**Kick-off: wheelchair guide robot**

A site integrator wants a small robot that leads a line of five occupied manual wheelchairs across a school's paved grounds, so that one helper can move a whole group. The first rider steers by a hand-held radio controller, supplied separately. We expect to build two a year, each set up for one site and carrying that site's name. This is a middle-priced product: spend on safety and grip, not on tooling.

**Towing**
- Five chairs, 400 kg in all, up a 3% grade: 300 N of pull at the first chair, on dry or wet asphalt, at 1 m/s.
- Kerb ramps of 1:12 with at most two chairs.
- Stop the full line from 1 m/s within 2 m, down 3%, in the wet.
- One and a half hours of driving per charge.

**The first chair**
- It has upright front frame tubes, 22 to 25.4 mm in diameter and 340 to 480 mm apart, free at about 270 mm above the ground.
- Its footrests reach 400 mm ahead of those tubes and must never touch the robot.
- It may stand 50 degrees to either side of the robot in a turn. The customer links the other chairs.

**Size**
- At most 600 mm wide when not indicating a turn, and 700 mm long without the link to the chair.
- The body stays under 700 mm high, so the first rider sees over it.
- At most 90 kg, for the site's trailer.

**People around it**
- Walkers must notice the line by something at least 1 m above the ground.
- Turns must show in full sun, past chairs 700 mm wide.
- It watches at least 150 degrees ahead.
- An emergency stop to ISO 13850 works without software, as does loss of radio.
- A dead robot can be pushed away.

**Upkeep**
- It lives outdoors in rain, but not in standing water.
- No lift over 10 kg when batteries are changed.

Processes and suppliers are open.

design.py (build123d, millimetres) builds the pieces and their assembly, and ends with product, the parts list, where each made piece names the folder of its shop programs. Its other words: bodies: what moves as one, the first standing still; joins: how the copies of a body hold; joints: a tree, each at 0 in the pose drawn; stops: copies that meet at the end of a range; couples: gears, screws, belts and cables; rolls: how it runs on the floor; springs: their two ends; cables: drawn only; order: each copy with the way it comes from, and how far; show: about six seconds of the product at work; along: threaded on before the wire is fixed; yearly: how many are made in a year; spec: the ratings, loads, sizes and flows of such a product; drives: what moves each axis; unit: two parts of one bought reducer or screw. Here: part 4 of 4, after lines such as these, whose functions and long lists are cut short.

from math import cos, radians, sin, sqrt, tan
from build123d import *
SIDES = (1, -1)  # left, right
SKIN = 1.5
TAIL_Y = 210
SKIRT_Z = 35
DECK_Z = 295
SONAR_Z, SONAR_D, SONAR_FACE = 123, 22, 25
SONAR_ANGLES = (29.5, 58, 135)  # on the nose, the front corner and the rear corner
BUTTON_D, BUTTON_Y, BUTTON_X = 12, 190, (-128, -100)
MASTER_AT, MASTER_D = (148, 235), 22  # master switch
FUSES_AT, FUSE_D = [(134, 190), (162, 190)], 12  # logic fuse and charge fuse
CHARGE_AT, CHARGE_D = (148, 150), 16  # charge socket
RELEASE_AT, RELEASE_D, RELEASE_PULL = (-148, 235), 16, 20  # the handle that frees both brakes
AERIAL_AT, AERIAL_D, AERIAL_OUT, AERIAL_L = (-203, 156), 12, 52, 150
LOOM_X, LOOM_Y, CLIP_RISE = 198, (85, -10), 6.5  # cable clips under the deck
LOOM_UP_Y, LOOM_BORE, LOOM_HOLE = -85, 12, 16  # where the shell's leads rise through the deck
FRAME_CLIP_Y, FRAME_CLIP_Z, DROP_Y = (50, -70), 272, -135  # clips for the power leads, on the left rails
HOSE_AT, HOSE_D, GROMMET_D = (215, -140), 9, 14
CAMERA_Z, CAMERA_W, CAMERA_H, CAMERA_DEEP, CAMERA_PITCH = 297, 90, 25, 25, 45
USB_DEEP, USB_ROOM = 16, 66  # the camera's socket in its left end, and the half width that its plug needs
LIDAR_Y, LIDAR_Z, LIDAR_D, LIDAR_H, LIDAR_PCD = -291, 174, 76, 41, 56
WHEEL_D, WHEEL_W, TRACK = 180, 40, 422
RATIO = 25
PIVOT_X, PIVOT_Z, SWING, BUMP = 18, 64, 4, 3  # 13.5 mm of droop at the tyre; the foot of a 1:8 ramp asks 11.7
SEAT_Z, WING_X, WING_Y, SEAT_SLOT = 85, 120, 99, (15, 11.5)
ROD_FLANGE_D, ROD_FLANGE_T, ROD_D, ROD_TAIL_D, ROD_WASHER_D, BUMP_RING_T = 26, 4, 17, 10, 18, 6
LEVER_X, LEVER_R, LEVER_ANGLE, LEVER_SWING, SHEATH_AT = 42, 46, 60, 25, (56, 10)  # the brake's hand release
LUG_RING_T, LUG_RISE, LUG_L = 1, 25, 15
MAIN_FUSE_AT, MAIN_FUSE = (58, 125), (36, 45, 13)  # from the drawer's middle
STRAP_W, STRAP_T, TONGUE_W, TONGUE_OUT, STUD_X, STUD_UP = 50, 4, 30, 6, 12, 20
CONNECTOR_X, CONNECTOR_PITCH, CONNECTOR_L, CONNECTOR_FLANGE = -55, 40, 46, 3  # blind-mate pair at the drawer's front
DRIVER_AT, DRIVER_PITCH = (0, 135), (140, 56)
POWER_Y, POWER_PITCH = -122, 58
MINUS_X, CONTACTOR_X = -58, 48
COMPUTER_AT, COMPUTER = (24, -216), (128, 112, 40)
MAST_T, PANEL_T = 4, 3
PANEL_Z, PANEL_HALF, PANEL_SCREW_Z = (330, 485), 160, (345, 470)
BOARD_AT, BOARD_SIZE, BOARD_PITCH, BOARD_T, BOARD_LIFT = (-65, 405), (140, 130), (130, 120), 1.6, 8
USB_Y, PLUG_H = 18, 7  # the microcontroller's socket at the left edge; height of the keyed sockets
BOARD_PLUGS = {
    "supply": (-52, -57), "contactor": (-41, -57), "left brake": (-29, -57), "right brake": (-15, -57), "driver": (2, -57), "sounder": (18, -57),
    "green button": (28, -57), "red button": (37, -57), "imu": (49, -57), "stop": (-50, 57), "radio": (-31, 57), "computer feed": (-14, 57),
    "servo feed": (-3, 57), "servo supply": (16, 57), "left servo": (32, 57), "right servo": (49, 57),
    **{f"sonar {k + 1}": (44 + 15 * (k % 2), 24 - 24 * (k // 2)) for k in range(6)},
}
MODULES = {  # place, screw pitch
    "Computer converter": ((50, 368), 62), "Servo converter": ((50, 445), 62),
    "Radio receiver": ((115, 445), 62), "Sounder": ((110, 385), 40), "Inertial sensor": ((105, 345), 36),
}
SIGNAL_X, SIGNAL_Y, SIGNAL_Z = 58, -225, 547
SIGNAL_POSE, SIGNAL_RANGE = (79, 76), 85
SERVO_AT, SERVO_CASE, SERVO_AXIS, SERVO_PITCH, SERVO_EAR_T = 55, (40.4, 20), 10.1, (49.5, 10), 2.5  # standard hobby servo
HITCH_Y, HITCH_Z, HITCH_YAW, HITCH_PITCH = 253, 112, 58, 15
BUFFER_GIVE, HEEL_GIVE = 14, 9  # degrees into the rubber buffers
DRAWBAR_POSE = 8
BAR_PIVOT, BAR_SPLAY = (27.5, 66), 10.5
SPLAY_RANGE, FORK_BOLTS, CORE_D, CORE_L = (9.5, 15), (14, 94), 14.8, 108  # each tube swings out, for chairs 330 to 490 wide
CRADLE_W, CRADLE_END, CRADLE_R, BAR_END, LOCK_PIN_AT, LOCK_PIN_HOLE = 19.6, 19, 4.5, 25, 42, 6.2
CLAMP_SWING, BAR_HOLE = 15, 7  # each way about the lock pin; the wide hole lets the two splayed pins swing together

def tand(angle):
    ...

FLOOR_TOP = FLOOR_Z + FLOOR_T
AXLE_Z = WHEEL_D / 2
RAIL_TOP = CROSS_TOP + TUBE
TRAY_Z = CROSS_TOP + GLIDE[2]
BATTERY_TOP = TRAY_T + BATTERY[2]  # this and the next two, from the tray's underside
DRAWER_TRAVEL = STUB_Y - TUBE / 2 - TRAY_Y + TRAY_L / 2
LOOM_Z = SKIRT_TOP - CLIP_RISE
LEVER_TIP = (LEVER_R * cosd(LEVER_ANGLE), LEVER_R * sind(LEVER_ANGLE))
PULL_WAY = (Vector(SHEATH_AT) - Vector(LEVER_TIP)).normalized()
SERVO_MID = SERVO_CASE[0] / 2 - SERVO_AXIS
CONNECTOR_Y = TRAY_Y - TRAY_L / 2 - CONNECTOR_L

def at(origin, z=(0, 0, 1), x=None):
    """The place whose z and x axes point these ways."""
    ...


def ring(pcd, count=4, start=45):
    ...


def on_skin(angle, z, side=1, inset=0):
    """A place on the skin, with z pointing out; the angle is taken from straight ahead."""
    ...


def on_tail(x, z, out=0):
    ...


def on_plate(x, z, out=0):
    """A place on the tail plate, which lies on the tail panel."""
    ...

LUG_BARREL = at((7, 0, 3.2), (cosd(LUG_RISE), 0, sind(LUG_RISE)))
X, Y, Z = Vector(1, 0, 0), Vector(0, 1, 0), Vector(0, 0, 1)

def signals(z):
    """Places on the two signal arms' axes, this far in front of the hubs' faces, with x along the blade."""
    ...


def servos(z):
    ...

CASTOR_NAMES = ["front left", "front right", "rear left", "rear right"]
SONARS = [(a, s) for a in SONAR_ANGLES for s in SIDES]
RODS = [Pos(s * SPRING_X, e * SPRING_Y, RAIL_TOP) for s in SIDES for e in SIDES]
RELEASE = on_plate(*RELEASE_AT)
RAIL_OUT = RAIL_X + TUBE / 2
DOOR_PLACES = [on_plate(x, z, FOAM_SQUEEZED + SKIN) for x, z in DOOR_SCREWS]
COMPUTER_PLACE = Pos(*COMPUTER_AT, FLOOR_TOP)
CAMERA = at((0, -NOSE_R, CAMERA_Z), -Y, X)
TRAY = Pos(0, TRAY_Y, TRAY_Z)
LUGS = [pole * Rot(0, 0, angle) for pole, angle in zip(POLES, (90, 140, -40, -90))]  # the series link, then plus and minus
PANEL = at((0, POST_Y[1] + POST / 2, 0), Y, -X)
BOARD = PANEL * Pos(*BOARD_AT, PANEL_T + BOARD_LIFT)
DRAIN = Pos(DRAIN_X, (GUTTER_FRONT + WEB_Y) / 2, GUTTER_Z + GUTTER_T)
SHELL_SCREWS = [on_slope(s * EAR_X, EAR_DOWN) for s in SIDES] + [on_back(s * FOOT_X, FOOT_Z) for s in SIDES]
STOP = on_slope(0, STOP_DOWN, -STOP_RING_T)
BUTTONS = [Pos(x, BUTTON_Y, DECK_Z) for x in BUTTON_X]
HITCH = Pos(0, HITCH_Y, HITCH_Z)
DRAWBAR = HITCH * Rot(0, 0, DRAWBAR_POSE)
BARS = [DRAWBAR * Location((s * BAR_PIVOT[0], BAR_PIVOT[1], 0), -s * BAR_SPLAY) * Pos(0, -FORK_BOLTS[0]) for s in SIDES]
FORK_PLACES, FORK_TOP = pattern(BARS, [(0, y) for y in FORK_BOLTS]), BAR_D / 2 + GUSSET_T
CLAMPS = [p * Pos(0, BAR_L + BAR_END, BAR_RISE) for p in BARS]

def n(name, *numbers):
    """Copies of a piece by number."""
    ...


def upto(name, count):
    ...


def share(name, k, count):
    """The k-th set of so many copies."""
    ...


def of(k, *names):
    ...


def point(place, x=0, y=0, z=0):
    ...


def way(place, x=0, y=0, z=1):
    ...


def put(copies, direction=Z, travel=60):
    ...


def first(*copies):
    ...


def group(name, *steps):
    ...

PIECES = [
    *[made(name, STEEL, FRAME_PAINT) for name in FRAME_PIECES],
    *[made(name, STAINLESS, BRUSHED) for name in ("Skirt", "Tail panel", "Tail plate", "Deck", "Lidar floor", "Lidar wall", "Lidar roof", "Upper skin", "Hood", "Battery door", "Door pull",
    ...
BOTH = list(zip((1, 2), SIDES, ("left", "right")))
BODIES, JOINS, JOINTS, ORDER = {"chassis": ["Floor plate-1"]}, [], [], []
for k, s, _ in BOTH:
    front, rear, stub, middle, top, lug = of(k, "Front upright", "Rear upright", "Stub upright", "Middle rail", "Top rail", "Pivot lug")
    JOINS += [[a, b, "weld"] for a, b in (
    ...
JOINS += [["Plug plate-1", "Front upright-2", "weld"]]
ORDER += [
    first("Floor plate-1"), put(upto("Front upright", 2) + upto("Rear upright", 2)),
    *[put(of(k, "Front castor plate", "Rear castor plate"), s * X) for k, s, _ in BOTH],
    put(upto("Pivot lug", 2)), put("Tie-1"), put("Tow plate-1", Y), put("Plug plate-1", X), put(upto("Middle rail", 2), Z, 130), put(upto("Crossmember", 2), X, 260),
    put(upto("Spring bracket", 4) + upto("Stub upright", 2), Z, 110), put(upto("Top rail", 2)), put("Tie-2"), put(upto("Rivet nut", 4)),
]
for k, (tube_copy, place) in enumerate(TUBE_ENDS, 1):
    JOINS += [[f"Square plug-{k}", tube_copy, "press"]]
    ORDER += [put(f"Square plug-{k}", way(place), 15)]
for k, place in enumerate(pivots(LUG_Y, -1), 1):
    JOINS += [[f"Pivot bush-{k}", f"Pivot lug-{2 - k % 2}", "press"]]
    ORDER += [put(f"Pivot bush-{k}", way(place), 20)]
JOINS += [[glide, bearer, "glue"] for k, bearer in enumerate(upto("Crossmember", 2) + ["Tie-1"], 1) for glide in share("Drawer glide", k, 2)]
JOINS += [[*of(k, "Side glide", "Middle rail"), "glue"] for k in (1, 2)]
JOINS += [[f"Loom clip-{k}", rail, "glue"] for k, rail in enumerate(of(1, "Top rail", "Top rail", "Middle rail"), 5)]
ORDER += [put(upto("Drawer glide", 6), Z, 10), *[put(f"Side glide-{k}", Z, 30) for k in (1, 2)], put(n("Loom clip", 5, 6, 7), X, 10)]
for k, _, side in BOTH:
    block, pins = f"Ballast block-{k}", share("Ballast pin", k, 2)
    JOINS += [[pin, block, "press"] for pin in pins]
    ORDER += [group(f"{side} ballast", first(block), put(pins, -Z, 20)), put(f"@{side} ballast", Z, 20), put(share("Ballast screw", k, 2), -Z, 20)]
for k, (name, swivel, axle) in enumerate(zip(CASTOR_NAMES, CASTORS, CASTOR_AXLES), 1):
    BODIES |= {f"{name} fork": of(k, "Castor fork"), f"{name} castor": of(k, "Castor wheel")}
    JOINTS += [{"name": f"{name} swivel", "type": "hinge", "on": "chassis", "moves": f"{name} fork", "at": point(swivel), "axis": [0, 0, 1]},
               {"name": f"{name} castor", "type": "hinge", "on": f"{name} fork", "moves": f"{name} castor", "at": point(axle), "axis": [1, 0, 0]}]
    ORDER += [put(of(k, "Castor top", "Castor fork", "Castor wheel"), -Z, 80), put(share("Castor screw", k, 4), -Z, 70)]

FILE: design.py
# Drive modules
for k, s, side in BOTH:
    out, inners, outers, spacers = s * X, share("Wheel bearing inner ring", k, 2), share("Wheel bearing outer ring", k, 2), share("Shaft spacer", k, 2)
    arm, plate, housing, shaft = of(k, "Swing arm", "Motor plate", "Bearing housing", "Wheel shaft")
    pivot_parts = [share(name, k, 2) for name in ("Pivot pin", "End washer", "Pivot screw", "Pivot nut")]
    BODIES |= {
        f"{side} swing arm": [arm, plate, housing, *outers, *sum(pivot_parts, []), *share("Gearbox screw", k, 4),
                              *of(k, "Circlip", "Gearbox case", "Motor stator", "Brake body", "Release bracket", "Encoder case")],
        f"{side} wheel": [shaft, *inners, *spacers, f"End washer-{k + 4}", *of(k, "Wheel key", "Gearbox key", "Wheel centre", "Tyre", "Lock washer", "Wheel screw", "Gearbox output")],
        f"{side} rotor": of(k, "Motor rotor", "Brake disc", "Encoder disc"),
        f"{side} release lever": of(k, "Release lever"),
    }
    JOINS += [[plate, arm, "weld"], [f"Tyre-{k}", f"Wheel centre-{k}", "glue"], [f"Circlip-{k}", housing, "snap"]] + [[ring_, shaft, "press"] for ring_ in inners]
    JOINS += [[ring_, rod, "glue"] for ring_, rod in zip(share("Bump ring", k, 2), share("Spring rod", k, 2))]
    JOINTS += [
        {"name": f"{side} suspension", "type": "hinge", "on": "chassis", "moves": f"{side} swing arm", "at": [s * PIVOT_X, 0, PIVOT_Z], "axis": [0, -s, 0], "range": [-SWING, SWING]},
        {"name": f"{side} wheel", "type": "hinge", "on": f"{side} swing arm", "moves": f"{side} wheel", "at": [s * TRACK / 2, 0, AXLE_Z], "axis": [1, 0, 0]},
        {"name": f"{side} rotor", "type": "hinge", "on": f"{side} swing arm", "moves": f"{side} rotor", "at": [s * 70, 0, AXLE_Z], "axis": [1, 0, 0]},
        {"name": f"{side} release", "type": "hinge", "on": f"{side} swing arm", "moves": f"{side} release lever", "at": [s * LEVER_X, 0, AXLE_Z], "axis": [-1, 0, 0], "range": [0, LEVER_SWING]},
    ]
    ORDER += [
        group(f"{side} hub", first(housing), put([outers[0], inners[0]], out), put(shaft, -out, 90), put(spacers[0], out), put([outers[1], inners[1]], out),
              put(f"Circlip-{k}", out, 40), put(f"Gearbox key-{k}", Y, 15)),
        group(f"{side} tyre", first(f"Wheel centre-{k}"), put(f"Tyre-{k}", out)),
        *[group(f"rod {j}", first(f"Spring rod-{j}"), put(f"Bump ring-{j}", -Z, 35)) for j in (2 * k - 1, 2 * k)],
        group(f"{side} drive", first(arm), put(plate), put(f"@{side} hub", out),
              put(of(k, "Gearbox case", "Gearbox output", "Motor stator", "Motor rotor", "Brake body", "Brake disc", "Release bracket", "Release lever", "Encoder case", "Encoder disc"), -out),
              put(share("Gearbox screw", k, 4), out), put(spacers[1], out), put(f"Wheel key-{k}", Y, 15),
              put(share("Spring", k, 2), Z, 30), *[put(f"@rod {j}", Z, 110) for j in (2 * k - 1, 2 * k)], put(share("Stop washer", k, 2), -Z, 20), put(share("Stop screw", k, 2), -Z, 25),
              put(f"@{side} tyre", out), put(f"End washer-{k + 4}", out, 20), put(f"Lock washer-{k}", out, 20), put(f"Wheel screw-{k}", out, 30)),
        put(f"@{side} drive", out, 240), put(share("Rod screw", k, 2), Z, 30),
        *[step for end, (pin, washer, screw, nut) in zip(SIDES, zip(*pivot_parts))
          for step in (put(pin, end * Y, 25), put(washer, end * Y, 25), put(screw, end * Y, 45), {"put": [nut], "path": [[0, -14.5 * end, 0], [0, 0, 90]]})],
    ]

# Power parts, computer and lidar
JOINS += [[insert, "Computer cradle-1", "press"] for insert in upto("Cradle insert", 4)]  # melted in
JOINS += [[plug, "Computer-1", "press"] for plug in upto("USB plug", 2)] + [["Camera plug-1", "Camera-1", "press"]]  # gripped by the sockets' springs
JOINS += [["Lidar adapter-1", "Computer cradle-1", "glue"]]  # foam tape
ORDER += [
    put("Motor driver-1", Z, 20), put("Minus bar-1", Z, 20), put(of(1, "Contactor", "Contactor cover"), Z, 20), put(upto("Floor screw", 8), Z, 20),
    put("Battery plug-1", Y, 20), put(upto("Plug screw", 2), Y, 15), put(upto("Nose post", 2)), put(upto("Nose post screw", 2), -Z, 20),
    group("lidar", first("Lidar shelf-1"), put("Lidar-1"), put(upto("Lidar screw", 4), -Z, 15)), put("@lidar"), put(upto("Shelf screw", 2), Z, 20),
    group("computer", first("Computer cradle-1"), put(upto("Cradle insert", 4), -Z, 10), put("Lidar adapter-1", -Y, 20), put("Computer-1", -Z), put(upto("USB plug", 2), -X, 20)),
    put("@computer", -Y, 200), put(upto("Cradle screw", 4), -Z, 20),
]

# The tail plate carries all that has a power lead. The clevis screws hold in the tow plate; the tail plate between them is only squeezed.
JOINS += [[nut, "Tail plate-1", "press"] for nut in upto("Clinch nut M5", 4)]
JOINS += [[cheek, "Clevis back-1", "weld"] for cheek in upto("Clevis cheek", 2)] + [[*of(k, "Hitch spacer", "Clevis cheek"), "press"] for k in (1, 2)]
ORDER += [
    group("tail plate", first("Tail plate-1"), put(upto("Clinch nut M5", 4), -Y, 10), put(of(1, "Master switch", "Master key"), Y), put(of(1, "Release body", "Release handle"), Y),
          put(["Charge socket-1"] + upto("Fuse holder", 2), Y, 45), put([*n("Ring nut M12", 4, 5), "Ring nut M22-1", *upto("Ring nut M16", 2)], -Y, 50)),
    group("clevis", first("Clevis back-1"), put(upto("Clevis cheek", 2), Y, 20), *[put(f"Hitch spacer-{k}", -s * Z, 8) for k, s, _ in BOTH]),
    put("@tail plate", Y), put("@clevis", Y), put(n("Lock washer", 3, 4), Y), put(upto("Clevis screw", 2), Y), put(upto("Yaw buffer", 2), Y, 20),
]

# The battery drawer stays in the robot: pulled out to its stop, it lets the blocks be lifted out one by one
BODIES["drawer"] = [*of(1, "Battery tray", "Battery strap", "Strap pad", "Main fuse", "Battery socket", "Battery door", "Door gasket", "Door pull"),
                    *[copy for name, count in (("Battery", 2), ("Battery packing", 2), ("Drawer shoe", 2), ("Tray stud", 8), ("Tray nut", 8), ("Cable lug", 4), ("Pole screw", 4))
                      for copy in upto(name, count)]]
JOINS += [[stud, "Battery tray-1", "press"] for stud in upto("Tray stud", 8)] + [[packing, "Battery tray-1", "glue"] for packing in upto("Battery packing", 2)]
JOINS += [["Strap pad-1", "Battery strap-1", "glue"], ["Door gasket-1", "Battery door-1", "glue"], ["Main fuse-1", "Battery-1", "glue"]]  # the holder sits on foam tape
DOOR_TURNS = 9 * 360
JOINTS += [{"name": "drawer", "type": "slide", "on": "chassis", "moves": "drawer", "at": point(TRAY), "axis": [0, 1, 0], "range": [0, DRAWER_TRAVEL],
            "after": {f"door screw {k}": DOOR_TURNS for k in range(1, 5)}}]
for k, place in enumerate(DOOR_PLACES, 1):
    BODIES[f"door screw {k}"] = of(k, "Door screw")
    JOINTS += [{"name": f"door screw {k}", "type": "screw", "on": "chassis", "moves": f"door screw {k}", "at": point(place), "axis": [0, 1, 0], "pitch": 0.8, "range": [0, DOOR_TURNS], "comes_out": True}]
ORDER += [
    group("strap", first("Battery strap-1"), put("Strap pad-1", -Z, 10)), group("door", first("Battery door-1"), put("Door gasket-1", -Y, 10)),
    group("drawer", first("Battery tray-1"), put(n("Tray stud", 1, 2), -Y, 25), put(n("Tray stud", *range(3, 9)), Y, 25), *[put(f"Battery packing-{k}", -s * Y, 10) for k, s, _ in BOTH],
          put("Battery-1", Z, 140), put("Battery-2", Z, 140), put("@strap", Y, 30), put("@door", Y, 25), put("Door pull-1", Y, 25), put("Battery socket-1", -Y, 25),
          put(n("Tray nut", 1, 2), Y, 30), put(n("Tray nut", 3, 4), -Y, 25), put(upto("Cable lug", 4) + ["Main fuse-1"], Z, 20), put(upto("Pole screw", 4), Z, 20)),
    put("@drawer", Y, 420), put(upto("Drawer shoe", 2), -Y, 20), put(n("Tray nut", 5, 6, 7, 8), -Y, 15), put(upto("Door screw", 4), Y, 15),
]

# The lower shell: TIG, ground and brushed; the free edges of both shells are broken. It lifts off with only its own leads unplugged, and leaves the drives open.
JOINS += [[f"{a}-1", f"{b}-1", "weld"] for a, b in (("Skirt", "Tail panel"), ("Deck", "Skirt"), ("Deck", "Tail panel"), ("Lidar floor", "Skirt"), ("Lidar roof", "Skirt"),
                                                    ("Lidar wall", "Lidar floor"), ("Lidar wall", "Lidar roof"))]
JOINS += [[nut, "Tail panel-1", "press"] for nut in share("Clinch nut M5", 3, 4)] + [[nut, "Deck-1", "press"] for nut in upto("Clinch nut M4", 2)]
JOINS += [[grommet, "Deck-1", "snap"] for grommet in ["Grommet-1"] + upto("Loom grommet", 2)] + [[copy, "Deck-1", "glue"] for copy in upto("Loom clip", 4) + ["Trunk collar-1"]]
ORDER += [
    group("recess", first("Lidar floor-1"), put("Lidar wall-1"), put("Lidar roof-1")),
    group("tail", first("Tail panel-1"), put(share("Clinch nut M5", 3, 4), -Y, 10)), group("deck", first("Deck-1"), put(upto("Clinch nut M4", 2), -Z, 10)),
    group("lower shell", first("Skirt-1"), put("@recess", Y, 120), put("@tail", Y), put("@deck"), put(of(1, "Grommet", "Trunk collar") + upto("Loom grommet", 2), Z, 10), put(upto("Loom clip", 4), -Z, 20),
          *[step for k, (a, s) in enumerate(SONARS, 1) for out in [Vector(way(on_skin(a, SONAR_Z, s)))] for step in (put(f"Sonar-{k}", out, 30), put(f"Sonar nut-{k}", -out, 25))],
          put(of(1, "Red button body", "Red button cap"), Z, 30), put(of(1, "Green button body", "Green button cap"), Z, 30), put(upto("Ring nut M12", 2), -Z, 25),
          put("Aerial-1", Y, 45), put("Ring nut M12-3", -Y, 20)),
    put("@lower shell", Z, 320), put(upto("Seam screw", 4), Y, 15),
    group("camera", first("Camera mount-1"), put(of(1, "Camera", "Camera glass"), -Y, 40), put(upto("Camera screw", 2), Y, 25), {"put": ["Camera plug-1"], "path": [[8, 0, 0], [0, 45, 0]]}),
    put("@camera"), put(upto("Mount screw", 2), Z, 35),
]

# What a hand works
for name, copy, place, travel in (("stop", "Stop button head", STOP, 5), ("red button", "Red button cap", BUTTONS[0], 1.5), ("green button", "Green button cap", BUTTONS[1], 1.5)):
    BODIES[name] = of(1, copy)
    JOINTS += [{"name": name, "type": "slide", "on": "chassis", "moves": name, "at": point(place), "axis": way(place, z=-1), "range": [0, travel]}]
BODIES["master key"] = of(1, "Master key")
JOINTS += [{"name": "master switch", "type": "hinge", "on": "chassis", "moves": "master key", "at": point(on_plate(*MASTER_AT)), "axis": [0, 1, 0], "range": [0, 90]}]
BODIES["release handle"] = of(1, "Release handle")
JOINTS += [{"name": "brake release", "type": "slide", "on": "chassis", "moves": "release handle", "at": point(RELEASE), "axis": [0, 1, 0], "range": [0, RELEASE_PULL],
            "holds_by": of(1, "Release handle", "Release body")}]

# The mast with the signal arms
for (k, s, side), pose in zip(BOTH, SIGNAL_POSE):
    inners, outers, name_plate_copy = share("Arm bearing inner ring", k, 2), share("Arm bearing outer ring", k, 2), ("Long name plate-1", "Short name plate-1")[k - 1]
    BODIES[f"{side} signal arm"] = [*of(k, "Arm hub", "Blade", "Clamp disc", "Drive disc", "Servo output", "Set screw"), *share("Blade screw", k, 4), *inners, name_plate_copy]
    JOINS += [[ring_, f"Arm hub-{k}", "press"] for ring_ in inners] + [[name_plate_copy, f"Blade-{k}", "glue"]]
    JOINTS += [{"name": f"{side} signal", "type": "hinge", "on": "chassis", "moves": f"{side} signal arm", "at": [s * SIGNAL_X, SIGNAL_Y, SIGNAL_Z], "axis": [0, -s, 0], "range": [-pose, SIGNAL_RANGE - pose]}]
    ORDER += [group(f"{side} signal", first(f"Bearing cup-{k}"), put([outers[0], inners[0]], Y, 20), put([outers[1], inners[1]], Y, 20), put(f"Arm hub-{k}", -Y, 40),
                    put(f"Blade-{k}", -Y, 15), put([f"Clamp disc-{k}", name_plate_copy], -Y, 15), put(share("Blade screw", k, 4), -Y, 20))]
JOINS += [[nut, "Arm bridge-1", "press"] for nut in n("Clinch nut M5", 5, 6)] + [[nut, "Tier plate-1", "press"] for nut in n("Clinch nut M5", 7, 8)]

JOINS += [[nut, "Gutter-1", "press"] for nut in n("Clinch nut M4", 3, 4)]
JOINS += [["Hood-1", "Upper skin-1", "weld"], ["Badge-1", "Upper skin-1", "glue"]]
SLOPE_WAY, BACK_WAY = (Vector(way(p)) for p in SHELL_SCREWS[::2])
ORDER += [
    group("gutter", first("Gutter-1"), put(n("Clinch nut M4", 3, 4), -Y, 10), put(upto("Arm rest", 2) + ["Drain nipple-1"], Z, 30), put(upto("Rest nut", 2) + ["Ring nut M8-1"], -Z, 25)),
    group("bridge", first("Arm bridge-1"), put(n("Clinch nut M5", 5, 6), -SLOPE_WAY, 10), put("@gutter", -Y), put(upto("Gutter screw", 2), Y, 15),
          put("@left signal", -Y), put("@right signal", -Y), put(upto("Cup screw", 8), Y, 20), put(upto("Drive disc", 2), Y, 20),
          *[put(f"Set screw-{k}", way(p, -1, 0, 0), 20) for k, p in enumerate(signals(0), 1)]),
    group("electronics", first("Electronics plate-1"), put(upto("Standoff", 4) + of(1, *MODULES), Y, 20), put(upto("Module screw", 10), Y, 30),
          put("Controller board-1", Y, 20), put(upto("Board screw", 4), Y, 15)),
    group("mast", first("Tier plate-1"), put(n("Clinch nut M5", 7, 8), -BACK_WAY, 10), put(upto("Front post", 2)), put(n("Post screw", 1, 2), -Z, 25),
          put("Servo plate-1", Y, 20), put(upto("Plate screw", 4), Y, 25), put(upto("Rear post", 2)), put(n("Post screw", 3, 4), -Z, 25),
          put("@bridge", Z, 100), put(share("Post screw", 2, 4), Z, 25),
          *[put(of(k, "Servo case", "Servo output"), Y, 45) for k in (1, 2)], put(upto("Servo screw", 8), Y, 35),
          put("@electronics", Y, 40), put(share("Plate screw", 2, 4), Y, 25)),
    put("@mast"), put(upto("Tier screw", 4), Z, 30),
    group("upper shell", first("Upper skin-1"), put("Hood-1"), put("Badge-1", -Y, 20), put("Stop ring-1", SLOPE_WAY, 20),
          put(of(1, "Stop button body", "Stop button head"), SLOPE_WAY), put("Ring nut M22-2", -SLOPE_WAY, 50)),
    put("@upper shell", Z, 880), put(n("Shell screw", 1, 2), SLOPE_WAY, 20), put(n("Shell screw", 3, 4), BACK_WAY, 20),
]

# The drawbar hinges at both ends, so robot and chair take a ramp one after the other. With its four screws slack, the tubes swing to the chair's width.
BODIES["drawbar"] = of(1, "Drawbar sleeve", "Drawbar gusset", "Drawbar heel", "Heel buffer", "Fork plate", "Rod end eye", "Jam nut")
JOINS += [["Drawbar gusset-1", other, "weld"] for other in of(1, "Drawbar sleeve", "Drawbar heel")] + [["Hitch clip-1", "Hitch pin-1", "snap"]]
BODIES["hitch ball"] = of(1, "Rod end ball")
YAW_RANGE = [-s * (HITCH_YAW + BUFFER_GIVE) - DRAWBAR_POSE for s in SIDES]
# The eye yaws, pitches and rolls on its ball
# Without a wheelchair the bar rests on its heel. The clamps follow the chair's tubes, and can stay on the chair when the lock pins are pulled.
JOINTS += [{"name": "hitch yaw", "type": "hinge", "on": "chassis", "moves": "hitch ball", "at": point(HITCH), "axis": [0, 0, 1], "range": YAW_RANGE},
           {"name": "hitch pitch", "type": "hinge", "on": "hitch ball", "moves": "drawbar", "at": point(HITCH), "axis": way(DRAWBAR, 1, 0, 0), "range": [-HEEL_GIVE, HITCH_PITCH]}]
for (k, s, side), place in zip(BOTH, FORK_PLACES[::2]):
    BODIES[f"{side} leg"] = [*of(k, "Drawbar tube", "Tube core"), *share("Fork screw", k, 2), *share("Fork nut", k, 2), *share("Fork washer", k, 2), *share("Fork washer", k + 2, 2)]
    JOINS += [[*of(k, "Tube core", "Drawbar tube"), "glue"]]
    JOINTS += [{"name": f"{side} splay", "type": "hinge", "on": "drawbar", "moves": f"{side} leg", "at": point(place), "axis": [0, 0, -s], "range": [angle - BAR_SPLAY for angle in SPLAY_RANGE],
                "holds_by": ["Fork plate-1", f"Drawbar tube-{k}"]}]
for (k, s, side), place in zip(BOTH, CLAMPS):
    BODIES[f"{side} clamp"] = [*of(k, "Clamp body", "Clamp cap", "Clamp liner", "Lock pin"), *share("Clamp screw", k, 4)]
    JOINS += [[*of(k, "Lock pin", "Clamp body"), "snap"], [*of(k, "Clamp liner", "Clamp body"), "clamp"]]
    JOINTS += [{"name": f"{side} clamp", "type": "hinge", "on": f"{side} leg", "moves": f"{side} clamp", "at": point(place, y=-LOCK_PIN_AT), "axis": way(place, 1, 0, 0),
                "range": [-CLAMP_SWING, CLAMP_SWING], "holds_by": "load"}]
AFT = Vector(way(DRAWBAR, 0, 1, 0))
ORDER += [
    *[group(f"{side} clamp", first(f"Clamp body-{k}"), put(f"Clamp liner-{k}", aft, 30), put(f"Clamp cap-{k}", aft, 40), put(share("Clamp screw", k, 4), aft, 40))
      for (k, s, side), p in zip(BOTH, CLAMPS) for aft in [way(p, 0, 1, 0)]],
    group("rod end", first("Rod end eye-1", "Rod end ball-1"), put("Jam nut-1", AFT, 40)),
    *[group(f"{side} leg", first(f"Drawbar tube-{k}"), put(f"Tube core-{k}", way(p, 0, -1, 0), 120)) for (k, s, side), p in zip(BOTH, BARS)],
    group("drawbar", first("Drawbar gusset-1"), put("Drawbar sleeve-1"), put("Drawbar heel-1", -Z), put("Heel buffer-1", -AFT, 20), put("@left leg"), put("@right leg"), put("Fork plate-1"),
          put(share("Fork washer", 1, 4), Z, 10), put(upto("Fork screw", 4), Z, 50), put(share("Fork washer", 2, 4), -Z, 20), put(upto("Fork nut", 4), -Z, 20), put("@rod end", -AFT, 30),
          *[step for (k, s, side), p in zip(BOTH, CLAMPS) for step in (put(f"@{side} clamp", -Z), put(f"Lock pin-{k}", way(p, s, 0, 0), 70))]),
    put("@drawbar", AFT, 60), put("Hitch pin-1", Z, 100), put("Hitch clip-1", X, 45),
]


def lead(d, colour, *corners, starts_on=(), on="chassis", ends_on=None):
    """A cable along these corners, each rounded to four diameters; its first points and its last may ride on other bodies than the rest."""
    points = [Vector(*c) for c in corners]
    runs = [b - a for a, b in zip(points, points[1:])]
    wanted = [0] + [4 * d * tand(a.get_angle(b) / 2) for a, b in zip(runs, runs[1:])] + [0]
    room = [min(1, (run.length - 1) / max(a + b, 1)) for run, a, b in zip(runs, wanted, wanted[1:])]
    cuts = [cut * min(a, b) for cut, a, b in zip(wanted, [1] + room, room + [1])]
    stations = [(p, run.normalized()) for k, run in enumerate(runs) for p in (points[k] + run.normalized() * cuts[k], points[k + 1] - run.normalized() * cuts[k + 1])]
    bodies = [*starts_on, *[on] * (len(stations) - len(starts_on) - 1), ends_on or on]
    return {"d": d, "finish": f"{colour} rubber", "through": [[body, [round(v, 2) for v in p], [round(v, 4) for v in heading]] for body, (p, heading) in zip(bodies, stations)]}


def socket(name, out=24):
    """The last two corners of a lead that ends in one of the board's sockets."""
    return [point(BOARD, *BOARD_PLUGS[name], BOARD_T + PLUG_H + z) for z in (out, 0)]


def terminal(name, x, y, height, out=24):
    """The first two corners of a lead that leaves the face of a module."""
    (u, v), _ = MODULES[name]
    return [point(PANEL, u + x, v + y, PANEL_T + height + z) for z in (0, out)]


def trunk(x, y, z, end):
    """From below the deck, up the trunk and under the electronics plate to the corners given."""
    return [(x, y, z), (x, y, DECK_Z + 14), (end[0][0], end[0][1], PANEL_Z[0] - 5), *end]


def loom(side, lane):
    """Forward through the two clips under one side of the deck, in this lane of their opening."""
    return [(side * (LOOM_X + lane), y, LOOM_Z) for y in (LOOM_Y[0] + 25, LOOM_Y[1] - 20)]


def riser(side, lane, end):
    """From under the deck, up through this lane of a grommet and across to the corners given."""
    x, y = GROMMET_LANES[lane]
    return [(side * (LOOM_X + x), LOOM_UP_Y + y, z) for z in (LOOM_Z - 20 - 4 * lane, DECK_Z + 22 + 4 * lane)] + [(side * 170, end[0][1], end[0][2]), *end]


def rail_run(lane, z):
    """Forward through the clips on the left top rail, and down through the one on the middle rail to this height."""
    return [(RAIL_OUT + CLIP_RISE, y, FRAME_CLIP_Z + lane) for y in (FRAME_CLIP_Y[0] + 30, DROP_Y - lane)] + [(RAIL_OUT + CLIP_RISE, DROP_Y - lane, z)]


def tail(place, across, depth, run=20):
    """The first two corners of a lead that leaves the back of a part in the tail plate."""
    return [(place[0] + across, TAIL_Y + SKIN - depth - y, place[1]) for y in (0, run)]


def from_lug(lug):
    """The first two corners of a lead that leaves a pole and lies on its block."""
    start = lug * LUG_BARREL
    return [point(start, z=LUG_L), Vector(point(start, z=LUG_L + 5)) + Vector(way(lug, 8, 0, 0))]


def series_lead(lug, x):
    """From a pole to the main fuse."""
    corners, end = from_lug(lug), TRAY * Pos(MAIN_FUSE_AT[0] + x, MAIN_FUSE_AT[1] - MAIN_FUSE[1] / 2, BATTERY_TOP + MAIN_FUSE[2] / 2)
    return lead(6, "red", *corners, point(end, y=-25), point(end), on="drawer")


def battery_lead(colour, lug, x):
    """From a pole, over the front block, down between strap and shoe, and into the drawer's socket."""
    corners, over, socket_z = from_lug(lug), x + 18, TRAY_Z + STUD_UP + 9
    z = corners[1].Z
    return lead(6, colour, *corners, (over, -60, z), (over, SOCKET_Y, z), (over, SOCKET_Y, z - 45), (x, SOCKET_Y, socket_z + 20), (x, SOCKET_Y, socket_z), on="drawer")


def sonar_lead(k, angle, side):
    """Up the inside of the skirt and through the grommet on its side."""
    place = on_skin(angle, SONAR_Z, side)
    return lead(3, "black", point(place, z=-22), point(place, z=-48), *[(side * x, y, z) for x, y, z in SONAR_WAYS[angle]],
                *riser(side, SONAR_ANGLES.index(angle), socket(f"sonar {k}", 24 + 4 * k)))


def drive_leads(s, side):
    """Phases, Hall sensors, encoder, brake and its release; each leaves the swing arm in a free bow."""
    arm, phases_z, lever = [f"{side} swing arm"] * 3, FLOOR_TOP + 18, at((s * LEVER_X, 0, AXLE_Z), X, Y)
    nipple, stop = (point(lever, *(Vector(p) + PULL_WAY * out)) for p, out in ((LEVER_TIP, 4.5), (SHEATH_AT, 18)))
    x, y = RELEASE_AT[0] - 3 * s, SIGNALS_IN + 22 + 4 * s
    return [
        lead(7, "black", (s * 76, 53, AXLE_Z), (s * 76, 66, AXLE_Z), (s * 108, DRIVER_AT[1], phases_z), (s * DRIVER_PITCH[0] / 2, DRIVER_AT[1], phases_z), starts_on=arm),
        lead(4, "grey", (s * 63, 53, AXLE_Z), (s * 63, 62, AXLE_Z), (s * 50, SIGNALS_IN, 110), (s * 50, SIGNALS_IN, DRIVER_TOP), starts_on=arm),
        lead(4, "grey", (s * 14.5, 28, AXLE_Z), (s * 14.5, 40, AXLE_Z), (s * 25, SIGNALS_IN, 112), (s * 25, SIGNALS_IN, DRIVER_TOP), starts_on=arm),
        lead(4, "black", (s * 32, -34, AXLE_Z), (s * 32, -48, AXLE_Z), (s * 18, -95, 114), *trunk(s * 18, -154, 114, socket(f"{side} brake")), starts_on=arm),
        lead(5, "black", nipple, stop, (s * (LEVER_X - 2), y, 104 + 4 * s), (x, y, 104 + 4 * s), (x, y, RELEASE_AT[1]), tail(RELEASE_AT, -3 * s, 40)[0],
             starts_on=[f"{side} release lever", *arm[1:]], ends_on="release handle"),
    ]


# Rails
#   24 V, 50 A: two batteries, joined in series through the main fuse > drawer connector > master switch (6 mm2). All returns meet at the minus bar; the frame carries none.
#   24 V charge, 5 A: charge socket > 10 A fuse in the tail > battery side of the master switch (1.5 mm2).
#   24 V drive, 2 x 15 A (30 A peak): master switch > contactor > motor driver (6 mm2). The safe rail charges the driver through 47 ohm before the contactor closes.
#   24 V logic, 5 A: master switch > 10 A fuse in the tail > controller board (1.5 mm2), where each branch has its fuse:
#     safe, 2 A: stop button (NC) > radio relay > both brakes' release switches > contactor coil, brakes and servo relay;
#     computer, 3 A: converter, 19 V 4 A > computer, whose USB (5 V, 1.5 A) feeds camera and lidar;
#     servos, 3 A: servo relay > converter, 6 V 8 A > a 4 A fuse for each servo;
#     auxiliary, 1 A: the driver's logic, receiver, sounder, and the 5 V regulator for microcontroller, sonars and inertial sensor.
#   Second stop channel: auxiliary rail > second contacts of stop button and radio relay > the driver's enable. The driver reports its drive rail, so a welded contactor is found.
# Loads and inputs
#   Wheel motors: one driver channel each, 3 x 2.5 mm2. Hall sensors: 5 cores each, and encoders: 4 cores each, to the driver. Driver: logic, enable, precharge and serial line in 6 cores.
#   Brakes (spring applied, 0.4 A each; 4 cores with the release switch), contactor coil and sounder (2 cores each): low-side transistors on the board.
#   Servos: a pulse pin each, 3 cores. Six sonars: a pin each, 3 cores. Red and green button: a pin each. Inertial sensor: I2C, 4 cores. Stop button: 4 cores.
#   Radio receiver: supply, both relay contacts and commands in 7 cores; coax to the aerial. Microcontroller, camera and lidar: USB to the computer.
#   The board's sockets are keyed by series and pin count: NV for the 24 V inlet, XA and XH for 24 V branches, VH for 6 V, PH for 5 V. Only like pin-outs share a plug.
#   The rider's hand transmitter and the mains charger are left out.
SOCKET_Y, PLUG_Y, PLUG_Z = CONNECTOR_Y + CONNECTOR_L - 11, CONNECTOR_Y + 8, TRAY_Z + STUD_UP - 9
PLUS_LANE, MINUS_LANE = CONNECTOR_X + 7, CONNECTOR_X - 7
BAR_TOP, STUD_Z, DRIVER_TOP = FLOOR_TOP + 16, FLOOR_TOP + 59, FLOOR_TOP + 40
SIGNALS_IN, CAMERA_PLUG_X = DRIVER_AT[1] - 27, CAMERA_W / 2 + 5.5
SIDE_PORT_X, USB_END = COMPUTER_AT[0] - COMPUTER[0] / 2, COMPUTER_PLACE * Pos(-COMPUTER[0] / 2 - 30, -42)
SPINE_Z = FLOOR_TOP + 4
GROMMET_LANES = ring(7, 6, -120)
SONAR_WAYS = dict(zip(SONAR_ANGLES, ([(170, -200, 215)], [(198, -160, 215)], [(208, 150, 220), *loom(1, 12)])))
CABLES = [
    series_lead(LUGS[0], 11), series_lead(LUGS[1], -11), battery_lead("red", LUGS[2], PLUS_LANE), battery_lead("black", LUGS[3], MINUS_LANE),
    lead(6, "red", *tail(MASTER_AT, -5, 42, 22), *rail_run(12, 122), (PLUS_LANE, PLUG_Y, 122), (PLUS_LANE, PLUG_Y, PLUG_Z)),
    lead(6, "black", (MINUS_LANE, PLUG_Y, PLUG_Z), (MINUS_LANE, PLUG_Y, 125), (MINUS_LANE, POWER_Y, 95), (MINUS_LANE, POWER_Y, BAR_TOP)),
    lead(6, "red", *tail(MASTER_AT, 5, 42, 45), *rail_run(-13, STUD_Z), (CONTACTOR_X + 16, POWER_Y, STUD_Z)),
    lead(6, "red", (CONTACTOR_X - 16, POWER_Y, STUD_Z), (3.5, POWER_Y, STUD_Z), (3.5, POWER_Y, SPINE_Z), (3.5, DRIVER_AT[1] - 46, SPINE_Z + 2)),
    lead(6, "black", (MINUS_X + 18, POWER_Y + 10, SPINE_Z + 2), (-3.5, POWER_Y + 10, SPINE_Z), (-3.5, DRIVER_AT[1] - 46, SPINE_Z + 2)),
    *[lead(3, "red", *tail((MASTER_AT[0], MASTER_AT[1] - 6), 5 * s, 42, 18), *tail(fuse, -3 * s, 36, 24)[::-1]) for s, fuse in zip(SIDES, FUSES_AT)],
    lead(3, "red", *tail(FUSES_AT[1], -3, 36, 14), *tail(CHARGE_AT, 3, 16, 34)[::-1]),
    lead(3, "black", *tail(CHARGE_AT, -3, 16, 40), (134, 120, 185), (RAIL_OUT + CLIP_RISE + 8, 100, 262), *rail_run(-5, 108), (MINUS_X + 8, DROP_Y + 5, 108), (MINUS_X + 8, DROP_Y + 5, BAR_TOP)),
    lead(3, "red", *tail(FUSES_AT[0], 3, 36, 26), (132, 125, 255), *rail_run(3, 134), *trunk(46, -152, 134, socket("supply", 28))),
    lead(3, "black", (MINUS_X, -138, BAR_TOP), (MINUS_X, -138, 100), *trunk(38, -150, 100, socket("supply", 20))),
    lead(3, "grey", (CONTACTOR_X - 16, -140, FLOOR_TOP + 50), (CONTACTOR_X - 16, -140, 105), *trunk(28, -152, 135, socket("contactor"))),
    lead(4, "grey", (0, SIGNALS_IN, DRIVER_TOP), (0, SIGNALS_IN, 114), *trunk(0, -154, 114, socket("driver"))),
    *drive_leads(1, "left"), *drive_leads(-1, "right"),
    *[sonar_lead(k, angle, s) for k, (angle, s) in enumerate(SONARS, 1)],
    *[lead(3, "grey", point(place, z=-20), (x, BUTTON_Y, z), (-LOOM_X - lane, BUTTON_Y - 25, z), *loom(-1, lane), *riser(-1, k, socket(f"{colour} button", 8 * k)))
      for k, (place, x, z, lane, colour) in enumerate(zip(BUTTONS, BUTTON_X, (260, 255), (-4, -12), ("red", "green")), 4)],
    lead(3, "black", point(on_tail(*AERIAL_AT), z=-12), (AERIAL_AT[0], 178, AERIAL_AT[1]), (AERIAL_AT[0], 178, 240), *loom(-1, 4), *riser(-1, 3, terminal("Radio receiver", 12, -15, 20)[::-1])),
    lead(4, "black", (SIDE_PORT_X, -186, 62), (SIDE_PORT_X - 36, -186, 62), (SIDE_PORT_X - 36, -186, 110), (-10, -205, 150), *trunk(-10, -160, 230, terminal("Computer converter", 0, -8, 22)[::-1])),
    lead(4, "blue", (SIDE_PORT_X, -172, 68), (SIDE_PORT_X - 24, -172, 68), (SIDE_PORT_X - 24, -192, 105), (10, -200, 150),
         *trunk(10, -160, 230, [point(BOARD, -BOARD_SIZE[0] / 2 - x, USB_Y + y, BOARD_T + z) for x, y, z in ((35, -50, 26), (35, 0, 6), (0, 0, 6))])),
    lead(4, "blue", point(CAMERA, CAMERA_PLUG_X, 0, -USB_DEEP - 14.8), (CAMERA_PLUG_X, -288, CAMERA_Z), (CAMERA_PLUG_X, -288, 250), (-90, -222, 250), (-90, -222, 150),
         point(USB_END, -20, 0, 80), point(USB_END, -20, 0, 28), point(USB_END, z=28)),
    lead(3, "black", (0, LIDAR_Y, LIDAR_Z), (0, LIDAR_Y, 140), (52, -286, 130), (52, -286, 95), (37.6, -286, 77.8)),
    lead(3, "blue", (14.4, -286, 50.2), (6, -291, 46), (-45, -308, 50), point(USB_END, -16, -36, 16), point(USB_END, -16, 0, 16), point(USB_END, z=16)),
    lead(4, "yellow", point(STOP, 10.5, 0, -40), point(STOP, 140, 0, -40), (140, -90, 480), (140, -58, 375), (100, -58, 375), (100, -70, socket("stop")[0][2]), *socket("stop")),  # slack to lift the upper shell
    lead(4, "grey", *terminal("Radio receiver", 0, 15, 20, 30), *socket("radio", 34)),
    lead(4, "red", *terminal("Computer converter", 0, 12, 22, 50), *socket("computer feed", 50)),
    lead(4, "red", *terminal("Servo converter", 0, 12, 22), *socket("servo feed")),
    lead(4, "red", *terminal("Servo converter", 0, -8, 22), *socket("servo supply", 28)),
    lead(3, "black", *terminal("Sounder", -10, 0, 18, 40), *socket("sounder", 40)),
    lead(3, "grey", *terminal("Inertial sensor", 0, 0, 12, 20), *socket("imu", 16)),
    *[lead(2.5, "black", point(case, SERVO_MID - SERVO_CASE[0] / 2, 0, -22), point(case, -28, 0, -22), (s * 30, -148, 512), (plug[0][0], plug[0][1], 486), *plug)
      for (k, s, side), case in zip(BOTH, servos(-SERVO_AT)) for plug in [socket(f"{side} servo")]],
    lead(HOSE_D, "grey", point(DRAIN, z=-20), point(DRAIN, z=-55), (*HOSE_AT, 345), (*HOSE_AT, SKIRT_Z)),  # the gutter's drain hose
]
WHEEL_RPM = 3000 / RATIO
product = {
    "name": "Wheelchair guide robot",
    "yearly": 2,
    "pieces": {name: facts for piece in PIECES for name, facts in piece.items()},
    "bodies": BODIES,
    "joins": JOINS,
    "joints": JOINTS,
    "stops": [{"joint": f"{side} suspension", "at": angle, "between": [f"Swing arm-{k}", f"{other}-{2 * k}"]} for k, s, side in BOTH for angle, other in ((BUMP, "Bump ring"), (-SWING, "Stop washer"))]
    + [{"joint": "drawer", "at": 0, "between": of(1, "Battery socket", "Battery plug")}, {"joint": "drawer", "at": DRAWER_TRAVEL, "between": of(1, "Drawer shoe", "Stub upright")}]
    + [{"joint": "hitch yaw", "at": -s * HITCH_YAW - DRAWBAR_POSE, "between": ["Drawbar gusset-1", f"Yaw buffer-{k}"]} for k, s, _ in BOTH]
    + [{"joint": "hitch pitch", "at": HITCH_PITCH, "between": of(1, "Rod end eye", "Hitch spacer")}, {"joint": "hitch pitch", "at": 0, "between": of(1, "Heel buffer", "Hitch pin")}]
    + [{"joint": f"{side} splay", "at": angle - BAR_SPLAY, "between": [f"Fork screw-{2 * k}", "Drawbar gusset-1"]} for k, _, side in BOTH for angle in SPLAY_RANGE]
    + [{"joint": f"{side} clamp", "at": s * CLAMP_SWING, "between": of(k, "Clamp body", "Drawbar tube")} for k, _, side in BOTH for s in SIDES],
    "couples": [{"follows": f"{side} rotor", "drive": f"{side} wheel", "ratio": RATIO, "between": of(k, "Motor rotor", "Gearbox output"), "unit": True} for k, s, side in BOTH]
    + [{"follows": f"{side} release", "drive": "brake release", "ratio": LEVER_SWING / RELEASE_PULL, "cable": True} for k, s, side in BOTH],
    "springs": [{"copy": copy, "from": ["chassis", point(rod, z=-ROD_FLANGE_T)], "to": [f"{side} swing arm", point(rod, z=SEAT_Z - RAIL_TOP)]}
                for k, s, side in BOTH for copy, rod in zip(share("Spring", k, 2), RODS[2 * k - 2:])],
    "drives": [
        *[{"joint": f"{side} wheel", "by": of(k, "Motor stator", "Motor rotor"), "rated": 15, "peak": 28, "speed": 6 * WHEEL_RPM, "brake": True} for k, s, side in BOTH],
        *[{"joint": f"{side} signal", "by": of(k, "Servo case", "Servo output"), "rated": 1.05, "peak": 3.2, "speed": 60} for k, s, side in BOTH],  # a third of stall for good
    ],
    "rolls": {"along": [0, -1, 0], "wheels": [[f"{side} wheel", f"Tyre-{k}"] for k, s, side in BOTH] + [[f"{name} castor", f"Castor wheel-{k}"] for k, name in enumerate(CASTOR_NAMES, 1)]},
    "cables": CABLES,
    "order": ORDER,
    "show": [
        {"move": {"left signal": -SIGNAL_POSE[0], "right signal": -SIGNAL_POSE[1]}, "seconds": 1.5},
        {"move": {"roll": 600, "hitch yaw": -DRAWBAR_POSE}, "seconds": 1.5},
        {"move": {"roll": 1200, "hitch yaw": 25}, "seconds": 1.5},
        {"move": {"left signal": 0, "right signal": 0, "hitch yaw": 0}, "seconds": 1.5},
    ],
    "spec": {
        "grams": 76800,
        "volts": 24, "watts": 520,
        "loads": [{"on": f"Clamp body-{k}", "newtons": 150, "way": list(AFT)} for k in (1, 2)],  # five occupied wheelchairs on a 3% grade
    },
}
